We are a robotics research group that builds its own machines for walking and handling experiments, here and in partner labs.
We need a full-size humanoid robot with two arms, two legs and five-fingered hands, hung from a wheeled hoist.

1. Volume: 50 sets a year.
2. Size: an adult's height, between 1.5 and 1.9 m.
3. Mass: at most 55 kg for the robot, and 80 kg with the hoist.
4. Payload: 3 kg in each hand, also for a few seconds with both arms straight out.
5. Legs: squat with that load, and carry everything on one leg for the second or two of a step.
6. Motion: shoulders, elbows, hips and knees reach 150 degrees per second. Elbows bend at least 110 degrees, knees at least 100.
7. Power: a 48 V battery on board that gives 1,000 W for 0.48 hours.
8. Safety: one stop button on the robot's back cuts every joint while the computer keeps logging. The knees must not give way when power goes.
9. Hoist: it holds the robot off the floor for leg tests, and works when the robot is dead. One person rolls both over smooth, dry lab floors and through a doorway 900 mm wide and 2,000 mm high.
10. Camera: the face carries our stereo depth camera. It is 124 mm wide, 29 high and 26 deep, with two M4 threads 95 mm apart in its back and a USB-C socket.
11. Repair: a failed joint drive comes out as a unit. We will stock no more than five sizes of drive.
12. Cost: aim for parts and labour under 60,000 euros a set.
13. Workshop: we are a prototype machine shop with two fitters. There is no money for moulds or dies, and our deburring drum takes pieces up to 300 mm.

The designer's answer:

**What 61 kg asks of the joints**

1. I size the joints for the heaviest robot allowed plus both payloads: 55 + 6 = 61 kg, or 598 N. The static cases are:
   - Shoulder, arm straight out: 29.4 N × 0.686 m = 20 N m. I allow 5 kg of arm centred 0.3 m out, which adds 15, so 35 N m.
   - Waist pitch, both arms forward: 2 × 35 = 70 N m.
   - Wrist: 29.4 N × 0.11 m, plus 0.5 for the hand, is 3.7 N m.
   - Knee in a squat, load over mid-thigh: 299 N × 0.22 m = 66 N m. On one leg it is 132 N m.
   - Hip roll on one leg: 598 N × 0.158 m = 94 N m.
   - Ankle, all weight at the toe: 598 N × 0.122 m = 73 N m.

**Thirty-two axes from four drives**

2. Each body axis gets a hollow strain-wave drive with its own motor, two encoders and driver board. A planetary train would need two stages for 100:1 and bring backlash. A belt would put the motor beside the joint. The hollow shaft also lets a cable cross a twisting joint without a loop outside.

3. Four sizes cover all the axes, which serves both the spares limit and the cost aim:

| Ring, mm | Count | Where | Rated/peak, N m |
|---|---|---|---|
| 42 | 7 | neck, wrists | 6/19 |
| 64 | 8 | elbows, forearm twist, ankles | 33/70 |
| 76 | 13 | shoulders, upper-arm twist, waist, hip roll, thigh twist | 59/107 |
| 110 | 4 | hip pitch, knees | 87/204 |

   At 3,000 rpm, 100:1 gives 180 degrees per second. The largest size has 80:1. At the knee it is held to the same speed; at hip pitch it runs at its full 225.

4. Only the largest drive has a brake. Its 1.5 N m × 80 = 120 N m holds a two-legged squat without power.

5. Where a drive sits in a fork (elbow, waist pitch and roll, hip roll), a second bearing of 17 × 26 × 5 mm stands opposite the output, so the reducer's bearing doesn't carry the limb alone.

**Keeping weight out of the shins and feet**

6. A drive on the knee axis would be simplest, but it would swing 435 mm below the hip. I put it 251 mm higher, where its inertia about the hip is (435/184)² = 5.6 times smaller. A crank, link and lever of equal 38 mm arms turn the shin one to one.

7. The price is link force. At full bend the link's lever is 38 × sin 27.4° = 17.5 mm, so peak torque gives 204/0.0175 = 11.7 kN. The link is 42CrMo4, 14 × 8 mm at its waist: 104 MPa. It pushes, and as a pinned strut 252 mm long it would buckle at π² × 210,000 × 597/252² = 19 kN.

8. One 33 N m drive can't hold the toe load. Two lie across each shin and push the foot through rods. They turn together for pitch and apart for roll. With 28 mm cranks and 32 mm foot levers they give 2 × 33 × 32/28 = 75 N m near mid-travel.

9. The first hip axis slopes 40 degrees, so a straight forward step mixes hip pitch, roll and thigh twist. The controller has to combine them.

**A trunk of two flat plates**

10. The chest is two 4 mm aluminium plates, 78 mm apart, with square collars between them that hold the waist-yaw and shoulder-pitch drives. A milled box would be stiffer, but it would waste most of its block. The plates stop just under 300 mm wide, so they fit the drum.

11. The wrist's pitch drive sits 66 mm up the forearm and works a 15 mm crank and link. This leaves the wrist itself to the roll drive.

12. The hands are bought, with six drives each. Developing our own would not fit the cost aim.

13. The camera screws to an 8 mm face frame through two holes 95 mm apart.

**A hoist that fits under a door**

14. An overhead hook would have to clear a 1.71 m head and still pass a 2 m doorway. I lift behind the neck instead, at 1.45 m, from a short boom on a mast.

15. The robot leans on the boom, so its weight counts at its own centre, about 330 mm in front of the boom's pivot. The ram's line is 92 mm in front, so the ram pushes with 598 × 330/92 = 2.1 kN, and about 1.7 times that at full lift. The actuator is rated at 6 kN and has its own 24 V battery.

16. The robot's weight keeps the heel of its lifting lug against the boom's end, so it doesn't swing while it is rolled gently.

17. A pedal spreads the legs for stability and closes them for doors.

**Power and the stop**

18. A 48 V, 10 Ah battery is rated at 480 Wh, or 0.48 h at 1,000 W. The mean current is 21 A, and the battery allows 40 A at peak.

19. The stop button opens the contactor's coil circuit. The 24 V converter is fed ahead of the contactor, so the computer stays on.

20. Six fused outlets feed the legs, arms, waist and neck. Each cable carries power and CAN from driver to driver, through hollow shafts or in loops beside bending joints.

**Making 50 sets without moulds**

- Drive housings, flanges and shafts: 7075, turned. A housing's seats for the front bearing and for the end shield, which holds the rear one, are cut from one end, so they run true.
- Brackets, forks and limb frames: aluminium, milled from plate or block. Cranks, hip forks and shoulder brackets are 7075, limb frames 6061.
- Chest plates and hoist plates: laser-cut, with threads added in a jig.
- Thigh frames, shin frames and the hoist's beam are too long for the drum, so their edges are broken on the mill. The hoist's legs, mast and handle bar are too long as well; their ends are filed by hand.
- Shells: 21 kinds in printed ASA. At 50 a year, moulds for each would never pay. Dry labs allow open windows and vents.
- Hoist: sawn S355 tube and cut plate, welded and powder-coated.
- Bought: reducers, motors, bearings, encoders, hands, battery, computer, actuator and castors.

**Assembly and service**

1. Build each drive on the bench.
2. Weld and coat the hoist, then fit pedal, legs, castors and ram.
3. Screw the chest together round its drives and hang it from the boom. The hoist is now the assembly stand.
4. Add waist and pelvis, then each leg from the hip down.
5. Add arms and head, threading cables as each joint is fitted.
6. Fit the battery and close the shells.

To change the battery, take off the back shell to unplug it, then the chest panel and door, and slide it out forwards.

**Check against the brief**

1. Volume: to be tested. No piece needs a mould or a die of its own, but two fitters have only about 2 × 1,600/50 = 64 hours a set. The hours for 32 drives and the rest must be added up before release.
2. Height: met, 1.69 m.
3. Mass: to be weighed again. As drawn it is 48 kg and 72 kg; larger reducers, larger brakes, a larger battery and a longer hoist must fit within the 7 kg left on the robot and 8 kg in all.
4. Payload: missed with both arms straight out. Shoulders and wrists stay within the ratings in my table. So do the elbows, with 29.4 × 0.398 = 12 N m and less than the arm's 15. Each finger's root takes 29.4/4 × 0.08 = 0.6 N m of its 0.7. The waist needs 70 N m against 59 rated and 107 peak, so both arms straight out is a short hold only. By catalogue this drive's peak is about 57. That still holds a shoulder's 35 for a few seconds, but not the waist, which must be sized again as in 5.
5. Legs: missed on one leg, and the squat must be checked by catalogue. It is within my rating for the knee, but one-leg loads use peak torque. My rated and peak figures lie above catalogue values for flat reducers of these sizes: the 76 mm drive's is listed at about 57 N m peak, and hip roll needs 94. Each joint must be sized again by catalogue torque; larger reducers would add mass, and the hip forks and waist cross must grow round them.
6. Motion: met, 180 degrees per second at each joint's own axis and 225 at hip pitch; elbow 125 degrees, knee 120. The shoulder's axis slopes 20 degrees, which leaves an arm 180 × cos 20° = 169 straight forwards. For a leg swung straight forwards, the sloping hip axis would allow only 180 × cos 40° = 138. So the hip-pitch drives run at their full 3,000 rpm: 225 × cos 40° = 172, for more current. The thigh twist then turns at 225 × sin 40° = 145, within its 180.
7. Power: not shown. The battery's rating is just 0.48 h at 1,000 W, with no reserve for ageing or for what is lost at 21 A. A larger one must be chosen by its discharge curve, and its bay may have to grow.
8. Safety: met for the stop, and for the knees on two legs. Missed in a deep squat on one leg, which needs 132 N m against the brake's 120. The brake must grow to 2 N m, which holds 160 but may lengthen the drive. Only knees and hip pitch have brakes; all other body joints go limp. People must keep clear of raised arms, and off the hoist the robot needs a slack overhead line to catch a fall.
9. Hoist: met for rolling (72 kg on four castors of 100 kg each), doorways, steps forwards and a dead robot, since the ram has its own battery; missed for long steps back, since the beam is in the way. Beam and mast must move back under a longer boom, with hoist legs longer by as much so that it doesn't tip forwards; how far is to be worked out, and the ram's load, which grows with the boom, must be checked against its 6 kN. Level soles hang 22 mm clear with the ram in; toe-down tests need it raised. With legs closed it is about 800 mm wide even with castor pedals turned outwards, and 1.71 m high.
10. Camera: met. The helmet leaves 0.8 mm round its 124 × 29 mm, the two M4 screws sit 95 mm apart, and a 16 × 8 mm slot passes the USB-C plug.
11. Repair: met, each drive is a closed module held by screws at its case and output; four sizes as drawn, to which larger reducers may add only one; drives that sit in forks need a different rear cover.
12. Cost: not costed; parts and labour must be priced before release. Four drive sizes, bought hands and printed shells serve it.
13. Workshop: met; the long pieces bypass the drum.

These weak spots all stay open. The first and third also need your answer, which I don't have yet:
- The hoist can't set the soles on the floor. A board must fill the last 22 mm, or the new boom must reach lower.
- With the ram in, a straight leg swings back only about 9 degrees before its heel meets the hoist's beam.
- The full 40 mm stroke tips the robot back by about 27 degrees. Unless that suits your tests, the boom must become a parallel linkage that lifts it level.
- Six M3 screws hold each ankle drive. At peak torque each takes 70/(6 × 0.029) = 0.4 kN; with two it would be 1.2 kN.
- Each leg's bending moment passes through twelve M3 screws in the thigh-twist drive's case. On one leg, the 94 N m of hip roll pull the worst placed with 2 × 94/(12 × 0.032) = 0.5 kN; with four it would be 1.5 kN. For the shock of a step I allow twice the load at both joints. Here that is a pull of 1 kN, below the 2 kN or so that a tightened M3 of class 8.8 clamps with. At the ankle it is 0.8 kN across each screw, more than friction holds, so the countersunk heads and shanks must carry it; such an M3 shears at about 5 mm² × 480 MPa = 2.4 kN. Both joints need a load test before free walking.

The model below doesn't have the larger reducers, the larger brakes, the larger battery and the longer hoist yet. All of them hold up its release.

design.py (build123d, millimetres) builds the pieces and their assembly, and ends with product, the parts list, where each made piece names the folder of its shop programs. Part 1 of 5:

FILE: design.py
"""A full-size research humanoid, hung from a wheeled hoist. +x is the robot's left, -y its front."""
import functools
import math
from collections import defaultdict
from contextlib import contextmanager
from dataclasses import dataclass, replace

from build123d import *


X, Y, Z = Vector(1, 0, 0), Vector(0, 1, 0), Vector(0, 0, 1)

# ---------------------------------------------------------------- skeleton (left side; the right is its mirror image)

NECK = Vector(0, 0, 1400)  # face of the yaw drive
NOD = Vector(0, -25, 145)  # pitch axis, from NECK
HEAD_AT = Vector(0, 0, 1612)  # on the roll axis, at the back of its drive
CHEST = Vector(0, 0, 1100)  # face of the waist's yaw drive
SHOULDER, SHOULDER_RISE, SHOULDER_REACH = Vector(221, 0, 1398), 20, 58
UPPER_ARM = Vector(257, 0, 1273)  # face of the twist drive
ELBOW = Vector(UPPER_ARM.X, 0, 1110)
FOREARM_FACE, WRIST_MOTOR, FOREARM = 48, 222, 288  # below the elbow
WRIST_CRANK, HAND_FLANGE = 15, 40
WAIST, PELVIS = Vector(0, 0, 1048), Vector(0, 0, 970)  # pitch axis, roll axis
HIP, HIP_SLOPE, HIP_REACH = Vector(158, 0, 868), 40, 62
TWIST_DROP = 48  # from the hip down to the back of the thigh's twist drive
KNEE = Vector(124, -25, 433)
KNEE_MOTOR, KNEE_CRANK, KNEE_CRANK_ANGLE = (20, 251), 38, -62  # (y, z) from the knee
ANKLE_MOTORS, ANKLE = ((3, -83), (10, -154)), Vector(0, 25, -347)  # from the knee
ANKLE_CRANK, FOOT_LEVER, FOOT_DROP = 28, 32, 42

RANGES = {  # degrees from the pose as drawn
    "neck yaw": (-90, 90), "neck pitch": (-30, 30), "neck roll": (-30, 30),
    "waist yaw": (-90, 90), "waist pitch": (-15, 45), "waist roll": (-20, 20),
    "shoulder pitch": (-170, 170), "shoulder roll": (-10, 150), "arm twist": (-160, 160), "elbow": (0, 125),
    "forearm twist": (-160, 160), "wrist pitch": (-45, 45), "wrist roll": (-45, 45),
    "hip pitch": (-30, 110), "hip roll": (-20, 45), "thigh twist": (-45, 45), "knee": (0, 120),
    "ankle pitch": (-50, 25), "ankle roll": (-25, 25), "ankle crank": (-65, 40), "finger": (-40, 45), "thumb": (-50, 0),
}

# ---------------------------------------------------------------- fits

LEAD_IN = 0.5
SLIP = 0.04  # pilots and bonded seats; it comes off the shaft
CASE_PLAY = 0.12  # a case in its collar, which screws hold
PRESS, DOWEL_PRESS = 0.04, 0.02  # a steel pin; a dowel's hole, reamed under size
HUB_PLAY = 0.1  # an output flange's pilot in the flexspline, so that pilot and dowel both go in
BEARING_PRESS = 0.01  # the middle of seat M6 and of journal m5, for bearings with C3 play
BEARING_SLIP = 0.01  # the middle of seat H7, in which a fork's second bearing floats
SOFT_PRESS = 0.1  # rubber and plastic parts, as they sit
BOND = 0.1  # round drawn tube that is bonded as it comes
CAP, FLAT, BUTTON = "ISO4762", "ISO10642", "ISO7380"
BEARINGS = {6800: (10, 19, 5), 6803: (17, 26, 5), 6805: (25, 37, 7)}  # ISO 15: bore, outside, width


# ---------------------------------------------------------------- the four sizes of joint module

@dataclass(eq=False)
class Module:
    """A hollow strain-wave joint. Its output face is z = 0, and the rest lies below."""
    name: str
    band: float  # the reducer's ring
    case: float
    length: float
    collar: float  # outside of a link's ring round the case
    flange: float
    flange_t: float
    pilot: float
    bolts: tuple  # output: circle, thread, count
    dowel: tuple
    ring_t: float
    ring_count: int  # screws into the case, whose friction carries the peak torque
    hub: float
    hub_t: float
    stator: float
    rotor: float
    stack: float
    brake_t: float
    bearing: int
    tube: tuple  # bore, outside
    case_screw: float
    side_screw: tuple  # thread, length, distance behind the ring
    cover_screw: tuple  # kind, thread, length, grip
    board: tuple  # diameter, screw circle, thread, thickness
    gear: tuple  # reducer size, ratio
    torque: tuple  # rated and peak, N m
    grams: tuple  # ring, flexspline, wave generator, stator, rotor

    def __post_init__(self):
        self.journal, self.seat, self.width = BEARINGS[self.bearing]
        self.tight, self.room = self.seat - BEARING_PRESS, self.stator + 1
        self.wall_circle = (self.case + self.room) / 2
        self.z_hub = -self.flange_t
        self.z_ring = self.z_hub - RUNNING_GAP
        self.z_case = self.z_ring - self.ring_t
        self.z_wave = self.z_hub - self.hub_t - 1
        self.z_side = self.z_case - self.side_screw[2]
        self.z_bearing = self.z_case - SEAL_ROOM
        self.z_motor = self.z_bearing - self.width
        self.z_stator = self.z_motor - 1
        self.z_brake = self.z_stator - self.stack - 1
        self.z_shield = self.z_brake - self.brake_t
        self.z_encoder = self.z_shield - self.width - 1
        self.z_tube = self.z_encoder - 3.2
        self.z_board = self.z_encoder - ENCODER_ROOM
        self.z_cover = COVER_T - self.length


RUNNING_GAP, SEAL_ROOM, ENCODER_ROOM, COVER_T, PILOT_H = 0.5, 2.5, 4.5, 2.5, 2
SIDE_ANGLES, CORNER_ANGLES, COVER_ANGLES, BOARD_ANGLES = range(0, 360, 45), range(45, 360, 90), (0, 180), (0, 180)
LEG_ANGLES = [a + aside for a in CORNER_ANGLES for aside in (-15, 0, 15)]  # behind the thigh's twist drive, which carries the whole leg
NOTCH_W, NOTCH_H = 10, 5.5  # side ways for the cables, in the case's rear rim
TRUNNION, TRUNNION_STEP, TRUNNION_RIM = 6803, 1, 1.3  # the bearing opposite the output, in a fork

S = Module("S", band=42, case=40, length=48, collar=46, flange=36, flange_t=3, pilot=10, bolts=(20, 2.5, 4), dowel=(2.5, 8), ring_t=9, ring_count=6, hub=28, hub_t=4,
           stator=30, rotor=19, stack=8, brake_t=0, bearing=6800, tube=(6, 7), case_screw=2, side_screw=(2, 6, 7.5), cover_screw=(CAP, 1.6, 4, 0.8),
           board=(30, 24.5, 1.6, 1), gear=(11, 100), torque=(6, 19), grams=(34, 16, 9, 24, 8))
M = Module("M", band=64, case=58, length=58, collar=65, flange=49, flange_t=4.5, pilot=18, bolts=(34, 3, 6), dowel=(3, 10), ring_t=12, ring_count=8, hub=44, hub_t=5.5,
           stator=46, rotor=28, stack=12, brake_t=0, bearing=6803, tube=(10, 12), case_screw=2.5, side_screw=(3, 8, 10), cover_screw=(FLAT, 2, 6, COVER_T),
           board=(46, 40, 2, 1.6), gear=(17, 100), torque=(33, 70), grams=(110, 58, 30, 76, 22))
L = Module("L", band=76, case=70, length=66, collar=78, flange=74, flange_t=7.5, pilot=22, bolts=(44, 4, 6), dowel=(4, 14), ring_t=14, ring_count=8, hub=54, hub_t=6.5,
           stator=56, rotor=34, stack=15, brake_t=0, bearing=6803, tube=(10, 12), case_screw=3, side_screw=(4, 10, 11), cover_screw=(FLAT, 2, 6, COVER_T),
           board=(46, 40, 2, 1.6), gear=(20, 100), torque=(59, 107), grams=(170, 90, 50, 135, 42))
XL = Module("XL", band=110, case=102, length=73, collar=112, flange=84, flange_t=4.5, pilot=30, bolts=(62, 5, 6), dowel=(5, 12), ring_t=16, ring_count=6, hub=82, hub_t=8,
            stator=85, rotor=54, stack=13, brake_t=6, bearing=6805, tube=(15, 18), case_screw=4, side_screw=(5, 12, 12), cover_screw=(FLAT, 3, 8, COVER_T),
            board=(78, 70, 3, 1.6), gear=(25, 80), torque=(87, 204), grams=(330, 190, 100, 270, 90))
ADAPTER = {M: (50, 8), L: (62, 10)}  # a disc on the output that a tube or cup slides over: diameter, thickness


# ---------------------------------------------------------------- head and neck

SHELL = 3
HELMET_WALL = 4
HELMET_ROWS = (  # z, x0, x1, y0, y1, fullness; from HEAD_AT
    (-144, -20, 20, -121, -88, 2.4), (-135, -37, 37, -132, -68, 2.5), (-112, -50, 50, -141, -45, 2.6), (-72, -60, 60, -148, -15, 2.7),
    (-27, -66, 66, -151, 18, 2.7), (18, -69, 69, -149, 36, 2.7), (53, -63, 63, -138, 30, 2.6), (78, -50, 50, -118, 12, 2.4),
    (94, -32, 32, -94, -12, 2.2), (102, -11, 11, -68, -40, 2))
FACE_OPENING = ((0, -92, 41), (0, 10, 52))  # x, z, radius of chin and brow
FACE_Y, FACE_T, HEAD_PLATE_T, HEAD_PLATE_HALF = -124, 8, 8, 54
CAMERA, CAMERA_Z, CAMERA_HOLES = (124, 26, 29), -32, 95
NOD_FACE, NECK_PLATE_T, NECK_FOOT = 26, 5, (50, 14)
NECK_ROWS = ((-8, -28, 28, -28, 28, 2), (10, -28, 28, -28, 28, 2), (30, -28, 28, -29, 27, 2), (60, -27, 27, -33, 22, 2.1),
             (90, -26, 26, -40, 13, 2.2), (116, -26, 26, -46, 7, 2.3))

# ---------------------------------------------------------------- chest, from CHEST

FRAME_HALF, FRAME_T, COLLAR_W = L.collar / 2, 4, 22
FRAME_OUT = FRAME_HALF + FRAME_T
TRAY_Z, TRAY_T, DECK_T, DECK_WALL, DOOR_T, PAD_T = 86, 10, 8, 12, 1.5, 2
DECK_Z = NECK.Z - CHEST.Z - S.length
BATTERY = (126, 78, 128)
POWER_BOARD, POWER_BOARD_Z, STANDOFF = (120, 64), 122, 6
OUTLETS = {"left arm": 10, "neck": 5, "left leg": 15, "waist": 10, "right leg": 15, "right arm": 10}  # fuses in A, as seen from behind
OUTLET_PITCH, OUTLET_V, POWER_INLET, POWER_CAN = 15, -14, (-39, 16), (30, 18)
COMPUTER, COMPUTER_Z, SIDE_UNIT_X, SIDE_UNIT_Z = (104, 32, 58), 190, 82, 150
LUG_EYE, LUG_W, LUG_SWING = (72, 350), 29, 15
CHEST_ROWS = ((48, -60, 60, -49, 56, 3.4), (62, -84, 84, -53, 70, 3.7), (85, -103, 103, -56, 82, 4), (125, -113, 113, -58, 90, 4),
              (165, -115, 115, -58, 92, 4), (205, -116, 116, -58, 92, 4), (240, -112, 112, -57, 89, 4), (265, -103, 103, -55, 83, 4),
              (283, -86, 86, -52, 74, 4))
PANEL_HALF, SIDE_SEAM, SEAM = 71, -12, 0.8
CHEST_WINDOWS = (((49, 241, 8), (42, 260, 6)), ((52, 179, 7), (54, 203, 6), (45, 203, 10)), ((44, 145, 8), (38, 158, 4)),
                 ((52, 93, 7), (53, 120, 6), (43, 95, 9)))  # left ones, as circles x, z, radius

# ---------------------------------------------------------------- arms and hands

CHEEK_T, SADDLE_FOOT = 8, 12
ARM_TUBE = ((69, 0), (69, -12), (66, -42), (54, -82), (53, -101))  # diameter, z
ARM_TUBE_BORE, CROWN_LOW, CROWN_SPIGOT = 47, 35, 14
CROWN_TOP = UPPER_ARM.Z + ARM_TUBE[-1][1] - ELBOW.Z
ELBOW_CHEEK_R, ELBOW_CHEEK_T, ELBOW_CAP_T, ELBOW_CUP = 31, 7, 3, 68
FORK_HALF, FORK_T, GIMBAL_HALF, WRIST_FACE, ROLL_FACE = 27, 5, 22.5, 17, 22
WRIST_PIVOT, WRIST_PIN = 8, 6
SLEEVE_ROWS = ((-232, -38, 38, -31, 31, 4.5), (-200, -40, 40, -36, 36, 2.7), (-160, -42, 42, -40, 40, 2.4), (-120, -42, 42, -40, 40, 2.3),
               (-86, -39, 39, -37, 37, 2.4))
KNUCKLE, FINGER_PITCH, PHALANX, FINGER_PIN = (12, -76), 19, 36, 2.5
LEVER_X, LEVER_Z = 4.8, 1.4  # the link's pins, from their joints; square to the link at mid-travel
FINGER_BEND, TIP_BEND = 40, 62
THUMB_POST, THUMB_PIVOT, THUMB_SWING = (-10, -34), (-20, -24), 70

# ---------------------------------------------------------------- waist and pelvis

WAIST_TOP, WAIST_PLATE_T, WAIST_HALF = CHEST.Z - WAIST.Z, 9, (70, 38)
PELVIS_HALF, PELVIS_T, HIP_SEAT_T, FORK_BASE_T = 46, 6, 10, 10
HIP_BACK = HIP_REACH + XL.length
HIP_COVER_ROWS = (  # along the first hip axis, from the hip inward
    (63, -74, 74, -58, 58, 2.3), (72, -88, 81, -62, 62, 2.5), (92, -108, 86, -63, 63, 2.8), (116, -110, 86, -62, 62, 2.8), (134.5, -104, 78, -57, 57, 2.8))
CARRIER_FOOT = (82, 18)

# ---------------------------------------------------------------- legs, from KNEE

TWIST_FACE = HIP - KNEE - Z * (TWIST_DROP + L.length)
SOCKET, SOCKET_FLOOR, SOCKET_BOSS = (84, 63), 3, 30
THIGH_TOP = TWIST_FACE.Z - SOCKET_FLOOR
THIGH_INNER, THIGH_WEB, THIGH_OUTER, KNEE_FACE = -25, 19, 24, -8
KNEE_BACK = KNEE_FACE + XL.length
KNEE_R, KNEE_PIN, SHIN_HEAD_HALF, SHIN_RING_HALF, MOTOR_PLATE_T = 30, 16, 15, 10, 4
LINK_X, LINK_T, LINK_PIN, LINK_JOURNAL = -23.5, 8, 15, 8.7
ANKLE_FACE, ANKLE_CRANK_T = SHIN_RING_HALF - M.z_case, 8.5
ANKLE_FORK_GAP, ANKLE_FORK_TOP = 33, 60
ANKLE_PIN, CROSS_HALF, ANKLE_FORK_HALF, FOOT_POST_HALF = 8, (10, 16), 19.5, 22
BALL, BALL_RISE, ROD_END = 16, 10, 36  # ball and shank of a rod end of size 8, ISO 12240-4 series K; it has a stud and a narrow race
ROD, ROD_THREAD, ROD_ENGAGED = 8, 20, 11
FOOT = ((30, -122, 14), (51, -72, 25), (33, -5, 60), (33, 76, 14))  # half of its outline
FOOT_T, SOLE_T = 14, 8
PIN_HEAD = 2.5  # low-head shoulder screws

# ---------------------------------------------------------------- hoist

BEAM, BEAM_WALL, BEAM_AT = (584, 100, 50), 3, Vector(0, 255, 95)
LEG_PIVOT, LEG_SPREAD, LEG_TUBE, LEG_WALL, LEG_FRONT, LEG_REAR = 265, 11, 40, 2, 498, 105
LEG_MITRE = 40
FRONT_CASTOR, REAR_CASTOR = (75, 115, -562), (100, 144, 190)  # wheel, height, place along the leg
HOIST_PLATE, CASTOR_PLATE, PEDAL_PLATE, WELD_BOSS = 5, 6, 8, 12
CASTOR_TRAIL, CASTOR_HOLE, BRACKET = 26, 10.5, (25, 10, -24)  # the bracket's half width, bend radius and lower edge
MAST, MAST_WALL, MAST_LEAN, MAST_FOOT = (40, 60, 1140), 2.5, 3, Vector(0, 270, 120)
HANDLE, HANDLE_WALL, HANDLE_AT, CONTROL_BOX, RAM_TUBE = (22, 520), 2, 885, (430, 800), 470
BOOM_PIVOT, RAM_FOOT = (0, 1180), (-60, 370)  # along the mast
BOOM_TUBE, BOOM_WALL, BOOM_RISE, BOOM_BEND, BOOM_R, BOOM_RUNS = 30, 3, 42, 25, 120, (18, 118, 100)
RAM_TOP, LIFT = (-92, 18), 40  # from the boom's pivot; the actuator's stroke
ROCKER_AT, ROCKER_ARM, ROCKER_SWING, LEVER_REACH = Vector(0, 319, 100), 22, 20, 80

# ---------------------------------------------------------------- sketches and features

ADD, CUT, KEEP = Mode.ADD, Mode.SUBTRACT, Mode.INTERSECT
HERE = Location()


def polar(radius, degrees):
    return radius * math.cos(math.radians(degrees)), radius * math.sin(math.radians(degrees))


def frame(origin, z, x=None):
    return Location(Plane(origin=origin, z_dir=z, x_dir=x))


def point(place, x=0, y=0, z=0):
    return (place * Pos(x, y, z)).position


def way(place, direction=Z):
    return point(place, *direction) - place.position


def joined(arcs):
    """A face inside arcs (start, middle, end) and the straight lines between them."""
    edges = []
    for (start, middle, end), following in zip(arcs, arcs[1:] + arcs[:1]):
        if (end - start).length > 1e-4:
            edges.append(Edge.make_three_point_arc(start, middle, end))
        if (following[0] - end).length > 1e-4:
            edges.append(Edge.make_line(end, following[0]))
    return Face(Wire(edges))


def outline(*corners, r=0):
    """A polygon of corners (u, v) or (u, v, radius); r rounds those that name no radius."""
    points, arcs = [Vector(c[0], c[1]) for c in corners], []
    for k, (p, corner) in enumerate(zip(points, corners)):
        radius = corner[2] if len(corner) > 2 else r
        a, b = (points[k - 1] - p).normalized(), (points[(k + 1) % len(points)] - p).normalized()
        half = math.radians(a.get_angle(b)) / 2
        leg = radius / math.tan(half)
        arcs.append((p + a * leg, p + (a + b).normalized() * (radius / math.sin(half) - radius), p + b * leg) if radius else (p, p, p))
    return joined(arcs)


def belt(*circles):
    """The outline of a belt laid anticlockwise round circles (u, v, radius); a negative radius is a hollow curve."""
    normals = []
    for (u, v, r), (u2, v2, r2) in zip(circles, circles[1:] + circles[:1]):
        normals.append(math.atan2(v2 - v, u2 - u) - math.acos((r - r2) / math.hypot(u2 - u, v2 - v)))
    arcs = []
    for k, (u, v, r) in enumerate(circles):
        sweep = (normals[k] - normals[k - 1]) % (math.tau if r >= 0 else -math.tau)
        arcs.append(tuple(Vector(u, v) + Vector(*polar(r, math.degrees(normals[k - 1] + sweep * f))) for f in (0, 0.5, 1)))
    return joined(arcs)


def symmetric(*half):
    """The corners of one half, followed by their mirror image in u = 0."""
    return [*half, *[(-c[0], *c[1:]) for c in reversed(half) if c[0]]]


def flipped(corners):
    return [(-c[0], *c[1:]) for c in reversed(corners)]


def disc(d, u=0, v=0):
    return Face(Wire.make_circle(d / 2, Plane((u, v, 0))))


def box(u0, u1, v0, v1, r=0):
    return outline((u0, v0), (u1, v0), (u1, v1), (u0, v1), r=r)


def coved(sketch, r):
    """With its hollow corners rounded, as a cutter leaves them."""
    face, hollow = sketch.faces()[0], []
    for corner in face.outer_wire().vertices():
        p = Vector(corner)
        a, b = [(e % t) * (1 - 2 * t) for e in face.edges() for t in (0, 1) if (e @ t - p).length < 1e-4]
        if (a + b).length > 0.02 and not face.is_inside(p + (a + b).normalized() * 0.05):
            hollow.append(corner)
    return face.fillet_2d(r, hollow)


def together(sketches):
    return Sketch(list(sketches))


def along_x(sketch, x0, x1, mode=ADD, at=HERE):
    """Extrudes a sketch in (y, z)."""
    extrude(at * Location(Plane.YZ.offset(x0)) * sketch, x1 - x0, dir=way(at, X), mode=mode)


def along_y(sketch, y0, y1, mode=ADD, at=HERE):
    """Extrudes a sketch in (x, z)."""
    extrude(at * Location(Plane.XZ.offset(-y0)) * sketch, y1 - y0, dir=way(at, Y), mode=mode)


def along_z(sketch, z0, z1, mode=ADD, at=HERE):
    """Extrudes a sketch in (x, y)."""
    extrude(at * Pos(0, 0, z0) * sketch, z1 - z0, dir=way(at, Z), mode=mode)


def turned(*corners, mode=ADD, at=HERE):
    """Revolves a profile of corners (diameter, z) or (diameter, z, chamfer) about z."""
    points, profile = [Vector(c[0] / 2, 0, c[1]) for c in corners], []
    for k, (p, corner) in enumerate(zip(points, corners)):
        beside = points[k - 1], points[(k + 1) % len(points)]
        profile += [p + (q - p).normalized() * corner[2] for q in beside] if len(corner) > 2 else [p]
    revolve(at * Face(Wire.make_polygon(profile)), Axis(at.position, way(at)), mode=mode)


def bore(d, z0, z1, at=HERE, lead=(1, 1)):
    """Cuts a bore from z0 up to z1, with a lead-in at the ends named."""
    low = [(d + 2 * LEAD_IN, z0), (d, z0 + LEAD_IN)] if lead[0] else [(d, z0)]
    high = [(d, z1 - LEAD_IN), (d + 2 * LEAD_IN, z1)] if lead[1] else [(d, z1)]
    turned((0, z0), *low, *high, (0, z1), mode=CUT, at=at)


def ring(inside, outside, z0, z1):
    with BuildPart() as part:
        turned((inside, z0), (outside, z0), (outside, z1), (inside, z1))
    return part.part


def section(z, x0, x1, y0, y1, n, seam):
    """A closed curve at height z; n is 2 for an ellipse and more for a fuller one."""
    def fuller(c):
        return math.copysign(abs(c) ** (2 / n), c)
    fine = [Vector((x0 + x1) / 2 + (x1 - x0) / 2 * fuller(u), (y0 + y1) / 2 + (y1 - y0) / 2 * fuller(v), z) for u, v in (polar(1, seam + k / 2) for k in range(721))]
    run = [0]
    for a, b in zip(fine, fine[1:]):
        run.append(run[-1] + (b - a).length)
    points = []
    for s in (run[-1] * k / 20 for k in range(20)):
        k = next(k for k in range(720) if run[k + 1] > s)
        points.append(fine[k] + (fine[k + 1] - fine[k]) * ((s - run[k]) / (run[k + 1] - run[k])))
    return Wire([Edge.make_spline(points, periodic=True, parameters=list(range(21)))])


@functools.cache
def lofted(rows, wall=0, shut=False, seam=90):
    """A smooth body through rows (z, x0, x1, y0, y1, n); with wall, the room inside it, open or shut at the ends."""
    sections = []
    for k, row in enumerate(rows):
        below, above = rows[max(k - 1, 0)], rows[min(k + 1, len(rows) - 1)]
        slopes = [(above[i] - below[i]) / (above[0] - below[0]) for i in range(1, 5)]
        inward = ((k == 0) - (k == len(rows) - 1)) * (wall if shut else -0.5 * bool(wall))
        edges = [e + sign * wall * min(math.hypot(1, s), 2.2) + s * inward for e, s, sign in zip(row[1:5], slopes, (1, -1, 1, -1))]
        sections.append(section(row[0] + inward, *edges, row[5], seam))
    return Solid.make_loft(sections)


def bosses(screws, d, above=0):
    """Adds a round boss along each screw's grip."""
    for seat in screws.seats:
        along_z(disc(d), -screws.grip, above, at=seat)


# ---------------------------------------------------------------- screws and their holes

SCREW_NAMES = {CAP: "Cap screw", FLAT: "Countersunk screw", BUTTON: "Button screw"}
PITCH = {1.6: 0.35, 2: 0.4, 2.5: 0.45, 3: 0.5, 4: 0.7, 5: 0.8, 6: 1, 8: 1.25, 10: 1.5, 12: 1.75}  # ISO 261
CLEARANCE = {1.6: 1.8, 2: 2.4, 2.5: 2.9, 3: 3.4, 4: 4.5, 5: 5.5, 6: 6.6, 8: 9, 10: 11, 12: 13.5}  # ISO 273
HEAD = {1.6: 3, 2: 3.8, 2.5: 4.5, 3: 5.5, 4: 7, 5: 8.5, 6: 10, 8: 13, 10: 16, 12: 18}  # ISO 4762
COUNTERBORE = {1.6: 3.3, 2: 4.5, 2.5: 5, 3: 6, 4: 7.5, 5: 9, 6: 11}  # the head has at least the shank's room
KEY = {1.6: 1.5, 2: 1.5, 2.5: 2, 3: 2.5, 4: 3, 5: 4, 6: 5, 8: 6, 10: 8, 12: 10}
LENGTHS = (4, 5, 6, 8, 10, 12, 14, 16, 18, 20, 25, 30, 35, 40)


@dataclass(frozen=True)
class Hole:
    at: Vector
    along: Vector
    d: float
    depth: float
    tap: float = 0
    tap_depth: float = 0
    countersink: float = 0
    flat: bool = False  # a counterbore
    reamed: bool = False
    through: bool = False


@dataclass(frozen=True)
class Screws:
    """A pattern of screws: the seats of their heads, and the grip from there to the thread."""
    kind: str
    d: float
    length: float
    grip: float
    seats: list

    def at(self, place):
        return replace(self, seats=[place * seat for seat in self.seats])

    def only(self, *which):
        return replace(self, seats=[self.seats[k] for k in which])

    def clear(self, sunk=0, skip=0, wide=0):
        """Clearance holes, with the heads sunk below the face; skip: what other pieces take of the grip."""
        cone = round(2.24 * self.d + 0.04, 1) if self.kind == FLAT and not skip else 0
        holes = [Hole(point(s, z=-skip), -way(s), CLEARANCE[self.d], self.grip - skip, countersink=cone, through=True) for s in self.seats]
        return [Hole(point(s, z=sunk), -way(s), wide or cone or COUNTERBORE[self.d], sunk, flat=True) for s in self.seats if sunk] + holes

    def tapped(self, through=0):
        """The threads; through: the wall that they pass."""
        pitch = PITCH[self.d]
        thread = through or math.ceil(2 * (self.length - self.grip + 1.5 * pitch)) / 2
        depth = through or math.ceil(2 * (thread + 1.6 * pitch)) / 2
        return [Hole(point(s, z=-self.grip), -way(s), round(self.d - pitch + 1e-3, 2 if self.d < 3 else 1), depth, self.d, thread, through=bool(through)) for s in self.seats]


def bolt_circle(d, z, angles, out=Z):
    return [frame((*polar(d / 2, a), z), out) for a in angles]


def radial(d, z, angles):
    return [frame((*polar(d / 2, a), z), (*polar(1, a), 0)) for a in angles]


def seats(out, *points):
    return [frame(p, out) for p in points]


def plain(places, d, depth, **kind):
    """Holes that go in at these places."""
    return [Hole(p.position, -way(p), d, depth, **{"through": True, **kind}) for p in places]


def drilled(part, *patterns, unmilled=None):
    """The finished piece; it keeps its list of holes, and its shape before them."""
    blank, holes, tools = part.part, [h for pattern in patterns for h in pattern], []
    for h in holes:
        depth = h.depth + 0.3 * h.through
        steps = [(h.d, -0.3), (h.d, depth)]
        if h.tap:
            steps = [(h.tap, -0.3), (h.tap, depth)] if h.through else [(h.tap, -0.3), (h.tap, h.tap_depth), (h.d, h.tap_depth), (h.d, depth)]
        elif h.countersink:
            steps = [(h.countersink, -0.3), (h.countersink, 0), (h.d, (h.countersink - h.d) / 2), (h.d, depth)]
        profile = Wire.make_polygon([(0, 0, -0.3), *[(d / 2, 0, z) for d, z in steps], (0, 0, depth)])
        tools.append(frame(h.at, h.along) * Rot(0, 0, 20) * Solid.revolve(Face(profile), 360, Axis.Z))
    piece = Part(blank.solids())
    for flat in (True, False):
        batch = [tool for tool, h in zip(tools, holes) if h.flat == flat]
        piece = Part(piece.cut(*batch).solids()) if batch else piece
    piece.blank, piece.holes, piece.unmilled = blank, holes, unmilled
    return piece


def other_hand(piece):
    """The mirror image of a piece in x = 0."""
    def across(v):
        return Vector(-v.X, v.Y, v.Z)
    other = Part(mirror(piece, Plane.YZ).solids())
    other.blank = mirror(piece.blank, Plane.YZ)
    other.holes = [replace(h, at=across(h.at), along=across(h.along)) for h in piece.holes]
    return other


def hexagon(across_flats):
    return outline(*[polar(across_flats / math.sqrt(3), 60 * k) for k in range(6)])


def make_screw(kind, d, length):
    head = {
        CAP: [(d, 0), (HEAD[d], 0), (HEAD[d], d, d / 10), (0, d)],
        FLAT: [(d, -0.62 * d), (2.24 * d, 0), (0, 0)],
        BUTTON: [(d, 0), (1.9 * d, 0), (1.9 * d, 0.08 * d), (1.73 * d, 0.22 * d), (0.9 * d, 0.55 * d), (0, 0.55 * d)],
    }[kind]
    with BuildPart() as screw:
        turned((0, -length), (d, -length, d / 10), *head)
        along_z(hexagon(KEY[d] * (1 if kind == CAP else 0.8)), head[-1][1] - 0.45 * d, head[-1][1], CUT)
    return screw.part


def make_dowel(d, length):
    with BuildPart() as dowel:
        turned((0, 0), (d, 0, d / 10), (d, length, d / 10), (0, length))
    return dowel.part


def make_bearing_ring(number, outer):
    inside, outside, width = BEARINGS[number]
    track = inside + 0.32 * (outside - inside)
    return ring(track + 0.1, outside, 0, width) if outer else ring(inside, track, 0, width)


def make_shoulder_screw(d, length):
    """Its shoulder stands on z = 0."""
    with BuildPart() as screw:
        turned((0, 1 - d), (d - 2, 1 - d, LEAD_IN), (d - 2, 0), (d - SLIP, 0), (d - SLIP, length), (d + 5, length), (d + 5, length + PIN_HEAD, 0.4), (0, length + PIN_HEAD))
        along_z(hexagon(d / 2), length - 1, length + PIN_HEAD, CUT)
    return screw.part


def make_bush(d, length):
    return ring(d, d + 2, 0, length)


def make_thin_nut(d):
    with BuildPart() as nut:
        along_z(hexagon(HEAD[d]) - disc(d), 0, d / 2)
    return nut.part


def make_lock_nut(d):
    with BuildPart() as nut:
        along_z(hexagon(1.6 * d), 0, 0.84 * d)
        turned((0, 0.84 * d), (1.5 * d, 0.84 * d), (1.5 * d, 1.14 * d, d / 10), (0, 1.14 * d))
        along_z(disc(d), 0, 2 * d, CUT)
    return nut.part


# ---------------------------------------------------------------- joint modules

def output_screws(m, seat):
    """Through a link and the output flange into the flexspline's hub; seat: height of the heads above the output face."""
    circle, d, count = m.bolts
    length = max(n for n in (*LENGTHS, 22) if n <= seat + m.flange_t + m.hub_t)
    return Screws(CAP, d, length, seat + m.flange_t, bolt_circle(circle, seat, [(k + 0.5) * 360 / count for k in range(count)]))


def dowel_hole(m, z, depth, under=0):
    return plain(bolt_circle(m.bolts[0], z, [0]), m.dowel[0] - under, depth, reamed=True)


def output_holes(m, at, thick, seat):
    """What a link of this thickness has on an output flange: screw holes and the dowel's."""
    dowel = plain([at * p for p in bolt_circle(m.bolts[0], 0, [0], -Z)], m.dowel[0] + 0.1, thick)
    return output_screws(m, seat).at(at).clear(sunk=thick - seat) + dowel


def trunnion_seat(m, at, thick):
    """Cuts the seat of the bearing opposite a module's output; the cheek begins one step behind the module."""
    _, outside, width = BEARINGS[TRUNNION]
    face = -m.length - TRUNNION_STEP
    bore(outside + BEARING_SLIP, face - width, face, at, (0, 1))
    bore(outside - 3, face - thick, face, at, (0, 0))


def side_screws(m, angles=(90, 180, 270)):
    """Through a link's collar into the case."""
    return Screws(FLAT, *m.side_screw[:2], (m.collar - m.case) / 2, radial(m.collar, m.z_side, angles))


def rear_screws(m, seat=3, angles=CORNER_ANGLES):
    """Through a link and the rear cover into the case."""
    length = min(n for n in LENGTHS if n >= seat + COVER_T + 1.8 * m.case_screw)
    return Screws(CAP, m.case_screw, length, seat + COVER_T, bolt_circle(m.wall_circle, -m.length - seat, angles, -Z))


def ring_screws(m):
    length = max(n for n in LENGTHS if n <= m.ring_t + 0.8 * m.case_screw - 0.2)
    grip = length - round(1.8 * m.case_screw, 1)
    return Screws(CAP, m.case_screw, length, grip, bolt_circle(m.wall_circle, m.z_case + grip, range(0, 360, 360 // m.ring_count)))


def cover_screws(m):
    return Screws(*m.cover_screw, bolt_circle(m.wall_circle, m.z_cover - m.cover_screw[3], COVER_ANGLES, -Z))


def board_screws(m):
    _, circle, d, thick = m.board
    return Screws(CAP, d, min(n for n in LENGTHS if n >= thick + 1.6 * d), thick, bolt_circle(circle, m.z_board - thick, BOARD_ANGLES, -Z))


def adapter_screws(m, outside, angles=(60, 120, 240, 300)):
    d, thick = ADAPTER[m]
    return Screws(FLAT, 3, min(n for n in LENGTHS if n >= (outside - d) / 2 + 4.5), (outside - d) / 2, radial(outside, thick / 2, angles))


def make_housing(m):
    outside, seal = m.case - CASE_PLAY, m.seat - 3
    with BuildPart() as housing:
        turned((seal, m.z_case, 0.3), (outside, m.z_case, 0.3), (outside, m.z_cover, LEAD_IN), (m.room, m.z_cover, 0.3),
               (m.room, m.z_shield), (m.stator, m.z_shield), (m.stator, m.z_stator), (m.stator - 2, m.z_stator), (m.stator - 2, m.z_motor),
               (m.tight, m.z_motor, 0.3), (m.tight, m.z_bearing), (seal, m.z_bearing))
        unmilled = housing.part
        along_z(box(-NOTCH_W / 2, NOTCH_W / 2, -m.case, m.case), m.z_cover, m.z_cover + min(NOTCH_H, m.z_board - m.z_cover), CUT)
    return drilled(housing, ring_screws(m).tapped(), cover_screws(m).tapped(), rear_screws(m, angles=LEG_ANGLES if m is L else CORNER_ANGLES).tapped(),
                   [] if m is XL else side_screws(m, SIDE_ANGLES).tapped(through=0 if m is S else (m.case - m.stator) / 2), unmilled=unmilled)


def make_end_shield(m):
    """Carries the rear bearing, and the driver board on its rim."""
    outside, rim = m.room + min(0.1, round(m.room / 500, 2)), m.board[1] - m.board[2] - 2.5
    with BuildPart() as shield:
        turned((m.tight, m.z_shield, 0.3), (outside, m.z_shield, 0.3), (outside, m.z_board, 0.3), (rim, m.z_board), (rim, m.z_encoder),
               (m.seat - 2, m.z_encoder), (m.seat - 2, m.z_encoder + 1), (m.tight, m.z_encoder + 1))
    d, x, y = lead_way(m)
    return drilled(shield, board_screws(m).tapped(), plain(seats(Z, (x, y, m.z_shield)), d, m.z_shield - m.z_board))


def plug_radius(m):
    return {S: 9.5, M: 16.5, L: 16.5, XL: 26}[m]


def lead_way(m):
    """Where the winding's leads pass on their way to the driver: diameter, x, y."""
    return ({S: 2, XL: 4}.get(m, 3), *polar(m.board[1] / 2, 20))


def lead_passage(m):
    """The same way, in the driver board, which lies face down."""
    d, x, y = lead_way(m)
    return d, -x, y


def make_lead_sleeve(m):
    d = lead_way(m)[0]
    return ring(d - 0.5, d, m.z_board, m.z_shield)


def plug_window(m):
    """The opening over the driver's plugs."""
    middle, (half, r) = plug_radius(m), {S: (4, 2.5), M: (9, 4), L: (9, 4), XL: (17, 7)}[m]
    return belt((-half, middle, r), (half, middle, r))


def make_rear_cover(m, trunnion=False):
    back, spigot, hole = -m.length, m.room - SLIP, m.tube[0] + (0 if trunnion else 1)
    journal, width = BEARINGS[TRUNNION][0] + BEARING_PRESS, BEARINGS[TRUNNION][2]
    rim = [(spigot - 4, m.z_cover + 0.8), (spigot - 3, m.z_cover + TRUNNION_RIM), (spigot, m.z_cover + TRUNNION_RIM, 0.2)]  # takes the trunnion's load into the case
    end = back - TRUNNION_STEP - width
    boss = [(journal + 2, back), (journal + 2, back - TRUNNION_STEP), (journal, back - TRUNNION_STEP), (journal, end, LEAD_IN), (hole, end, LEAD_IN)]
    with BuildPart() as cover:
        turned((hole, m.z_cover + 0.8, 0.3), *(rim if trunnion else [(spigot, m.z_cover + 0.8, 0.3)]), (spigot, m.z_cover), (m.case - 0.2, m.z_cover), (m.case - 0.2, back),
               *(boss if trunnion else [(hole, back, LEAD_IN)]))
        unmilled = cover.part
        for turn in () if trunnion else (0, 180):
            along_z(plug_window(m), back, m.z_cover + 1, CUT, Rot(0, 0, turn))
    return drilled(cover, cover_screws(m).clear(sunk=COVER_T - m.cover_screw[3]), [] if trunnion else rear_screws(m, angles=LEG_ANGLES if m is L else CORNER_ANGLES).clear(skip=3), unmilled=unmilled)


def make_motor_shaft(m):
    hole, body, end = m.tube[1] + (0.5 if m is S else 1), m.journal + 2.5 - SLIP, m.z_encoder - 1.5
    journal = m.journal + BEARING_PRESS
    with BuildPart() as shaft:
        turned((hole, m.z_wave), (journal, m.z_wave, 0.3), (journal, m.z_motor), (body, m.z_motor, 0.3), (body, m.z_shield, 0.3),
               (journal, m.z_shield), (journal, end, 0.3), (hole, end))
    return drilled(shaft)


def make_output_flange(m):
    with BuildPart() as flange:
        turned((m.tube[0], PILOT_H, LEAD_IN), (m.pilot - SLIP, PILOT_H, LEAD_IN), (m.pilot - SLIP, 0), (m.flange, 0, LEAD_IN), (m.flange, m.z_hub, 0.3),
               (m.pilot - HUB_PLAY, m.z_hub), (m.pilot - HUB_PLAY, m.z_hub - 3, 0.3), (m.tube[1] + BOND, m.z_hub - 3, 0.3), (m.tube[1] + BOND, 0.5), (m.tube[0], 0.5))
    return drilled(flange, output_screws(m, 1).clear(skip=1), dowel_hole(m, 0, m.flange_t, DOWEL_PRESS))


def make_cable_tube(m):
    """Turns with the output: it shields the cable from the motor shaft and carries the output's encoder ring."""
    with BuildPart() as tube:
        along_z(disc(m.tube[1]) - disc(m.tube[0]), m.z_tube, 0)
    return drilled(tube)


def make_cable_liner(m):
    """Keeps a twisting cable off the edges of flange, board and cover; the neck's also passes the foot of its post."""
    return ring(m.tube[0] - 0.5, m.tube[0] - BOND, -m.length, NECK_FOOT[1] + 1 if m is S else PILOT_H)


def make_adapter(m):
    d, thick = ADAPTER[m]
    with BuildPart() as adapter:
        turned((m.pilot, 0, LEAD_IN), (d - SLIP, 0, 0.3), (d - SLIP, thick, LEAD_IN), (m.pilot, thick, LEAD_IN))
    return drilled(adapter, output_holes(m, HERE, thick, thick / 2 - 0.5), adapter_screws(m, d + 8).tapped())


def make_reducer_ring(m):
    """Circular spline and outer race of the crossed rollers."""
    with BuildPart() as part:
        turned((m.hub + 0.1, m.z_ring), (m.band, m.z_ring, 0.4), (m.band, m.z_case, 0.4), (m.hub + 0.1, m.z_case))
    return drilled(part, ring_screws(m).clear(sunk=m.ring_t - ring_screws(m).grip))


def make_flexspline(m):
    """The thin cup, and its hub, which is the inner race."""
    with BuildPart() as part:
        turned((m.pilot, m.z_hub), (m.hub, m.z_hub), (m.hub, m.z_case + RUNNING_GAP), (m.hub - 1.4, m.z_case + RUNNING_GAP),
               (m.hub - 1.4, m.z_hub - m.hub_t), (m.pilot, m.z_hub - m.hub_t))
    return drilled(part, output_screws(m, 0).tapped(through=m.hub_t), dowel_hole(m, m.z_hub, m.hub_t))


def make_wave_generator(m):
    return ring(round(0.998 * m.journal, 2), m.hub - 1.5, m.z_case + RUNNING_GAP, m.z_wave)


def make_stator(m):
    """Twelve wound teeth in a closed yoke."""
    with BuildPart() as stator:
        turned((m.rotor + 1, m.z_stator), (m.stator - SLIP, m.z_stator), (m.stator - SLIP, m.z_stator - m.stack), (m.rotor + 1, m.z_stator - m.stack))
        with BuildSketch(Plane.XY.offset(m.z_stator)):
            with PolarLocations(m.stator * 0.34, 12):
                Rectangle(m.stator * 0.18, m.stator / 40)
        extrude(amount=-m.stack, mode=CUT)
    return stator.part


def make_rotor(m):
    return ring(m.journal + 2.5, m.rotor, m.z_stator - m.stack, m.z_stator)


def make_shaft_seal(m):
    return ring(m.journal + BEARING_PRESS, m.seat - 3 + SOFT_PRESS, m.z_case - 2, m.z_case)


def make_motor_encoder_ring(m):
    """Cupped, so that its poles lie in one plane with those of the output's ring."""
    z, inside, outside = m.z_encoder, m.journal + 5, m.seat + (0 if m is S else 6)
    with BuildPart() as part:
        turned((m.journal + SLIP, z + 1), (m.journal + 2.5, z + 1), (m.journal + 2.5, z - 0.5), (outside, z - 0.5), (outside, z - 3),
               (inside, z - 3), (inside, z - 1.3), (m.journal + SLIP, z - 1.3))
    return part.part


def make_output_encoder_ring(m):
    return ring(m.tube[1] + BOND, m.journal + 4, m.z_encoder - 3, m.z_encoder - 1.8)


def make_brake_magnet(m):
    with BuildPart() as magnet:
        along_z(disc(m.stator - SLIP) - disc(m.seat + 4) - disc(*lead_way(m)), m.z_shield, m.z_brake - 1.4)
    return magnet.part


def make_brake_disc(m):
    return ring(m.journal + 2.5, m.stator - 22, m.z_brake - 1.2, m.z_brake)


def lead_holes(m):
    """Where the three leads are soldered into the driver: diameter, x, y."""
    d, x, y = (2.9, 21, 6.6) if m is XL else (1.55, 13.9, 4)
    return [] if m is S else [(d, x, y), (d, -x, y), (d, -x, -y)]


def make_driver_board(m):
    """The bare board; its underside faces the encoder rings."""
    d, circle, thread, thick = m.board
    with BuildPart() as board:
        turned((m.tube[0] + 1, 0), (d, 0), (d, thick), (m.tube[0] + 1, thick))
        for hole in (*lead_holes(m), lead_passage(m)):
            along_z(disc(*hole), 0, thick, CUT)
    return drilled(board, plain(bolt_circle(circle, thick, BOARD_ANGLES), thread + 0.2, thick))


# ---------------------------------------------------------------- chest, from CHEST

WAIST_YAW_AT = frame((0, 0, 0), -Z, -Y)
SHOULDER_TILT = Rot(0, -SHOULDER_RISE, 0)
SHOULDER_PITCH_AT = frame((-SHOULDER_REACH, 0, 0), X, -Y)  # in the shoulder bracket
SHOULDER_IN_CHEST = Pos(SHOULDER - CHEST) * SHOULDER_TILT
NECK_YAW_AT = Pos(NECK - CHEST)
HALF_TURN = Rot(0, 0, 180)


def both(*points):
    return [(sign * x, *rest) for x, *rest in points for sign in (1, -1)]


def on_shoulder_axis(behind_face, above):
    """(x, z) of a place beside the left shoulder's pitch drive."""
    p = point(SHOULDER_IN_CHEST, -SHOULDER_REACH - behind_face, 0, above)
    return p.X, p.Z


def through_front(kind, d, length, grip, y, *places):
    return Screws(kind, d, length, grip, seats(-Y, *both(*[(x, y, z) for x, z in places])))


def through_back(kind, d, length, grip, y, *places):
    return through_front(kind, d, length, grip, -y, *places).at(HALF_TURN)


COLLAR_BOLT = 16
COLLAR_SCREWS = through_front(FLAT, 4, 10, FRAME_T, -FRAME_OUT, (COLLAR_BOLT, -L.z_side), *[on_shoulder_axis(-L.z_side, v) for v in (-COLLAR_BOLT, COLLAR_BOLT)])
TRAY_SCREWS = through_front(FLAT, 3, 10, FRAME_T, -FRAME_OUT, (40, TRAY_Z - TRAY_T / 2))
DECK_SCREWS = through_front(FLAT, 3, 10, FRAME_T, -FRAME_OUT, (26, DECK_Z - DECK_T / 2))
DOOR_SCREWS = through_front(BUTTON, 3, 5, DOOR_T, -FRAME_OUT - DOOR_T, (24, 71), (44, 222))
BUSHINGS = seats(Y, *both((74, FRAME_OUT, 200), (44, FRAME_OUT, 236)))
LUG_SCREWS = through_back(CAP, 6, 30, 15 + FRAME_T, FRAME_OUT + 15, (7, 234), (7, 260))
PANEL_SCREWS = through_front(CAP, 3, 10, 6, -FRAME_OUT - 6, (62, 81), (62, 220), (64, 237))
FLANK_SCREWS = through_front(CAP, 3, 6, 2, -FRAME_OUT - 2, (80, 106), (80, 224))
BIB_SCREWS = through_front(CAP, 3, 8, 4, -FRAME_OUT - 4, (20, 52))
YOKE_SCREWS = through_front(CAP, 3, 6, 2, -FRAME_OUT - 2, on_shoulder_axis(53, -12))
BACK_SCREWS = through_back(CAP, 3, 10, 6, FRAME_OUT + 6, (67, 106), (67, 228))
POWER_SCREWS = through_back(CAP, 3, 6, 1.6, FRAME_OUT + STANDOFF + 1.6, *[(POWER_BOARD[0] / 2 - 5, POWER_BOARD_Z + v * (POWER_BOARD[1] / 2 - 5)) for v in (-1, 1)])
COMPUTER_SCREWS = through_front(FLAT, 3, 8, FRAME_T, FRAME_HALF, (44, COMPUTER_Z - 20), (44, COMPUTER_Z + 20))
SIDE_UNIT_SCREWS = through_back(FLAT, 3, 8, FRAME_T, FRAME_OUT, (SIDE_UNIT_X, SIDE_UNIT_Z - 22), (SIDE_UNIT_X, SIDE_UNIT_Z + 22))
POWER_BOARD_AT = frame((0, FRAME_OUT + STANDOFF, POWER_BOARD_Z), Y, -X)
BUTTONS = STOP_BUTTON_AT, POWER_BUTTON_AT = seats(Y, (40, 91, 248), (-40, 91, 248))
BUTTON_BOSS = 12


def make_chest_collar():
    """Holds a drive between the chest plates."""
    with BuildPart() as collar:
        along_z(box(-FRAME_HALF, FRAME_HALF, -FRAME_HALF, FRAME_HALF, r=18), L.z_case - COLLAR_W, L.z_case)
        bore(L.case, L.z_case - COLLAR_W, L.z_case)
    plates = replace(COLLAR_SCREWS, seats=seats(X, *[(FRAME_OUT, y, L.z_side) for y in (-COLLAR_BOLT, COLLAR_BOLT)]))
    return drilled(collar, side_screws(L, (0, 90, 180, 270)).clear(), plates.tapped(through=10), plates.at(HALF_TURN).tapped(through=10))


def chest_plate_outline():
    tip = 2.5 - L.z_case  # the tongue ends short of the reducer's ring
    tongue = [(*on_shoulder_axis(62, -21), 8), (*on_shoulder_axis(tip, -21), 3), (*on_shoulder_axis(tip, 21), 3), (*on_shoulder_axis(84, 21), 8)]
    return outline(*symmetric((22, 1 - L.z_case, 3), (22, 44, 6), (66, 74, 10), (87, 104, 10), (87, 212, 20), *tongue))


def chest_plate_holes(at):
    return [*COLLAR_SCREWS.at(at).clear(), *TRAY_SCREWS.at(at).clear(), *DECK_SCREWS.at(at).clear(), *YOKE_SCREWS.at(at).tapped(FRAME_T)]


def make_chest_front_plate():
    with BuildPart() as plate:
        along_y(chest_plate_outline(), -FRAME_OUT, -FRAME_HALF)
        along_y(battery_outline(0.5), -FRAME_OUT, -FRAME_HALF, CUT)
    return drilled(plate, chest_plate_holes(HERE), *[s.tapped(FRAME_T) for s in (PANEL_SCREWS, FLANK_SCREWS, BIB_SCREWS, DOOR_SCREWS)])


def make_chest_rear_plate():
    with BuildPart() as plate:
        along_y(chest_plate_outline(), FRAME_HALF, FRAME_OUT)
        for window in (box(-46, 46, 92, 152, r=12), box(-34, 34, 164, 220, r=12), *[disc(16, b.position.X, b.position.Z) for b in BUSHINGS]):
            along_y(window, FRAME_HALF, FRAME_OUT, CUT)
    return drilled(plate, chest_plate_holes(HALF_TURN), BACK_SCREWS.tapped(FRAME_T), replace(POWER_SCREWS, grip=STANDOFF + 1.6).tapped(FRAME_T),
                   LUG_SCREWS.clear(skip=15), COMPUTER_SCREWS.clear(), SIDE_UNIT_SCREWS.clear())


def make_battery_tray():
    with BuildPart() as tray:
        along_z(box(-67, 67, -FRAME_HALF, FRAME_HALF, r=14), TRAY_Z - TRAY_T, TRAY_Z + 12)
        along_z(box(-BATTERY[0] / 2 - 0.3, BATTERY[0] / 2 + 0.3, -50, 50), TRAY_Z, TRAY_Z + 12, CUT)
        along_z(box(-46, 46, -28, 28, r=10), TRAY_Z - TRAY_T, TRAY_Z, CUT)
    return drilled(tray, TRAY_SCREWS.tapped(), TRAY_SCREWS.at(HALF_TURN).tapped())


def make_neck_deck():
    """Carries the neck. Its rear wall takes the lifting lug's moment into both chest plates, and keeps the battery down."""
    with BuildPart() as deck:
        along_z(box(-34, 34, -FRAME_HALF, FRAME_HALF, r=3), DECK_Z - DECK_T, DECK_Z)
        along_z(box(-18, 18, FRAME_HALF - DECK_WALL, FRAME_HALF, r=2), TRAY_Z + BATTERY[2] + 0.5, 268)
        along_z(disc(26), DECK_Z - DECK_T, DECK_Z, CUT)
    return drilled(deck, LUG_SCREWS.tapped(DECK_WALL), DECK_SCREWS.tapped(), DECK_SCREWS.at(HALF_TURN).tapped(), rear_screws(S).at(NECK_YAW_AT).clear(sunk=DECK_T - 3))


def make_lifting_lug():
    """Its back has two flats, which meet the end of the boom at the two ends of its swing."""
    y, z = LUG_EYE
    end = Pos(-HOOK) * BOOM_AT * boom_path()[3]
    reach, slope = -end.position.dot(way(end)), BOOM_BEND - BOOM_RISE
    heel, horn = point(end, y=-BOOM_TUBE / 2 - 5), point(Rot(LUG_SWING, 0, 0) * end, y=BOOM_TUBE / 2 + 6)
    crest = Vector(0, *polar(reach / math.cos(math.radians(LUG_SWING / 2)), slope + LUG_SWING / 2))
    back = [(y + p.Y, z + p.Z, r) for p, r in ((heel, 3), (crest, 45), (horn, 3))]
    with BuildPart() as lug:
        along_x(outline((FRAME_OUT, 226), (64, 226, 3), (64, 280, 20), (72, 304, 20), *back, (y - 10, z + 12, 8), (51, 290, 20), (51, 274, 6), (FRAME_OUT, 268)), -LUG_W / 2, LUG_W / 2)
    return drilled(lug, replace(LUG_SCREWS, grip=15).clear(sunk=6), plain(seats(X, (LUG_W / 2, y, z)), 10.2, LUG_W))


def battery_outline(grow=0):
    half = BATTERY[0] / 2 + grow
    return box(-half, half, TRAY_Z - grow, TRAY_Z + BATTERY[2] + grow, r=11.5 + grow)


def make_battery():
    with BuildPart() as battery:
        along_y(battery_outline(), PAD_T - FRAME_OUT, PAD_T - FRAME_OUT + BATTERY[1])
    return battery.part


def make_battery_pad():
    """As it sits, squeezed by a third."""
    with BuildPart() as pad:
        along_z(box(-6, 6, -50, 50), 0, PAD_T)
    return pad.part


def make_cable_grommet():
    with BuildPart() as grommet:
        turned((13, -FRAME_T - 1.5, 0.5), (18.5, -FRAME_T - 1.5, 1), (18.5, -FRAME_T), (16, -FRAME_T), (16, 0), (18.5, 0), (18.5, 1.5, 1), (13, 1.5, 0.5))
    return grommet.part


def make_computer():
    w, d, h = COMPUTER
    with BuildPart() as computer:
        along_y(box(-w / 2, w / 2, COMPUTER_Z - h / 2, COMPUTER_Z + h / 2, r=4), FRAME_OUT, FRAME_OUT + d)
        with Locations((0, FRAME_OUT + d, COMPUTER_Z)):
            with GridLocations(7, 0, 13, 1):
                Box(4, 14, h, mode=CUT)
    return drilled(computer, COMPUTER_SCREWS.tapped())

def side_unit(sign, depth):
    with BuildPart() as unit:
        along_y(box(sign * SIDE_UNIT_X - 14, sign * SIDE_UNIT_X + 14, SIDE_UNIT_Z - 28, SIDE_UNIT_Z + 28, r=3), FRAME_HALF - depth, FRAME_HALF)
    return drilled(unit, SIDE_UNIT_SCREWS.only(*((1, 3) if sign > 0 else (0, 2))).tapped())


def make_contactor():
    return side_unit(1, 44)


def make_converter():
    return side_unit(-1, 40)


def make_standoff():
    with BuildPart() as standoff:
        along_z(hexagon(5.5), 0, STANDOFF)
        along_z(disc(3), -FRAME_T, 0)
        along_z(disc(3), 1, STANDOFF, CUT)
    return standoff.part


def make_power_board():
    w, h = POWER_BOARD
    with BuildPart() as board:
        along_z(box(-w / 2, w / 2, -h / 2, h / 2), 0, 1.6)
    return drilled(board, plain(seats(Z, *both((w / 2 - 5, h / 2 - 5, 1.6), (w / 2 - 5, 5 - h / 2, 1.6))), 3.2, 1.6))


def make_stop_button():  # for a 16 mm panel hole, IEC 60947-5-1
    with BuildPart() as button:
        turned((0, -26), (16, -26, 1), (16, 0), (22, 0), (22, 3), (12, 3), (12, 8), (29, 8), (29, 17, 3), (0, 17))
    return button.part


def make_power_button():
    with BuildPart() as button:
        turned((0, -26), (16, -26, 1), (16, 0), (20, 0), (20, 2, 1), (0, 2))
    return button.part


def make_button_nut():
    with BuildPart() as nut:
        along_z(hexagon(19) - disc(16), -BUTTON_BOSS - 4, -BUTTON_BOSS)
    return nut.part


def make_chest_panel():
    with BuildPart() as panel:
        add(lofted(CHEST_ROWS))
        add(lofted(CHEST_ROWS, 5), mode=CUT)
        along_y(outline(*symmetric((56, 59), (PANEL_HALF - 4, 59, 3), (PANEL_HALF, 90, 40), (PANEL_HALF, 270, 8), (24, 281, 20))), -70, -39, KEEP)
        bosses(PANEL_SCREWS, 9, above=3)
        along_y(box(-19, 19, 246, 279, r=5), -59, -52)  # the badge's plinth
        along_y(belt((-6, 108, 15), (6, 108, 15), (0, 198, 16)), -70, -40, CUT)
        for window in CHEST_WINDOWS:
            along_y(belt(*window), -70, -40, CUT)
            along_y(belt(*flipped(window)), -70, -40, CUT)
        along_y(box(-18, 18, 234, 241, r=3), -70, -54.5, CUT)
        along_y(outline(*symmetric((80, 50), (80, 72), (36, 72), (26, 79))), -70, -52, CUT)  # the step along the lower edge
    return drilled(panel, PANEL_SCREWS.clear(sunk=10))


def make_battery_door():
    """The dark sheet behind the panel's windows; the battery slides out past it."""
    with BuildPart() as door:
        along_y(outline(*symmetric((30, 66, 3), (56, 84), (61, 90), (61, 210), (56, 215), (56, 226), (58, 228), (58, 268, 4))), -FRAME_OUT - DOOR_T, -FRAME_OUT)
        for seat in DOOR_SCREWS.seats:
            along_z(disc(CLEARANCE[3]), -DOOR_T, 0, CUT, seat)
    return drilled(door)
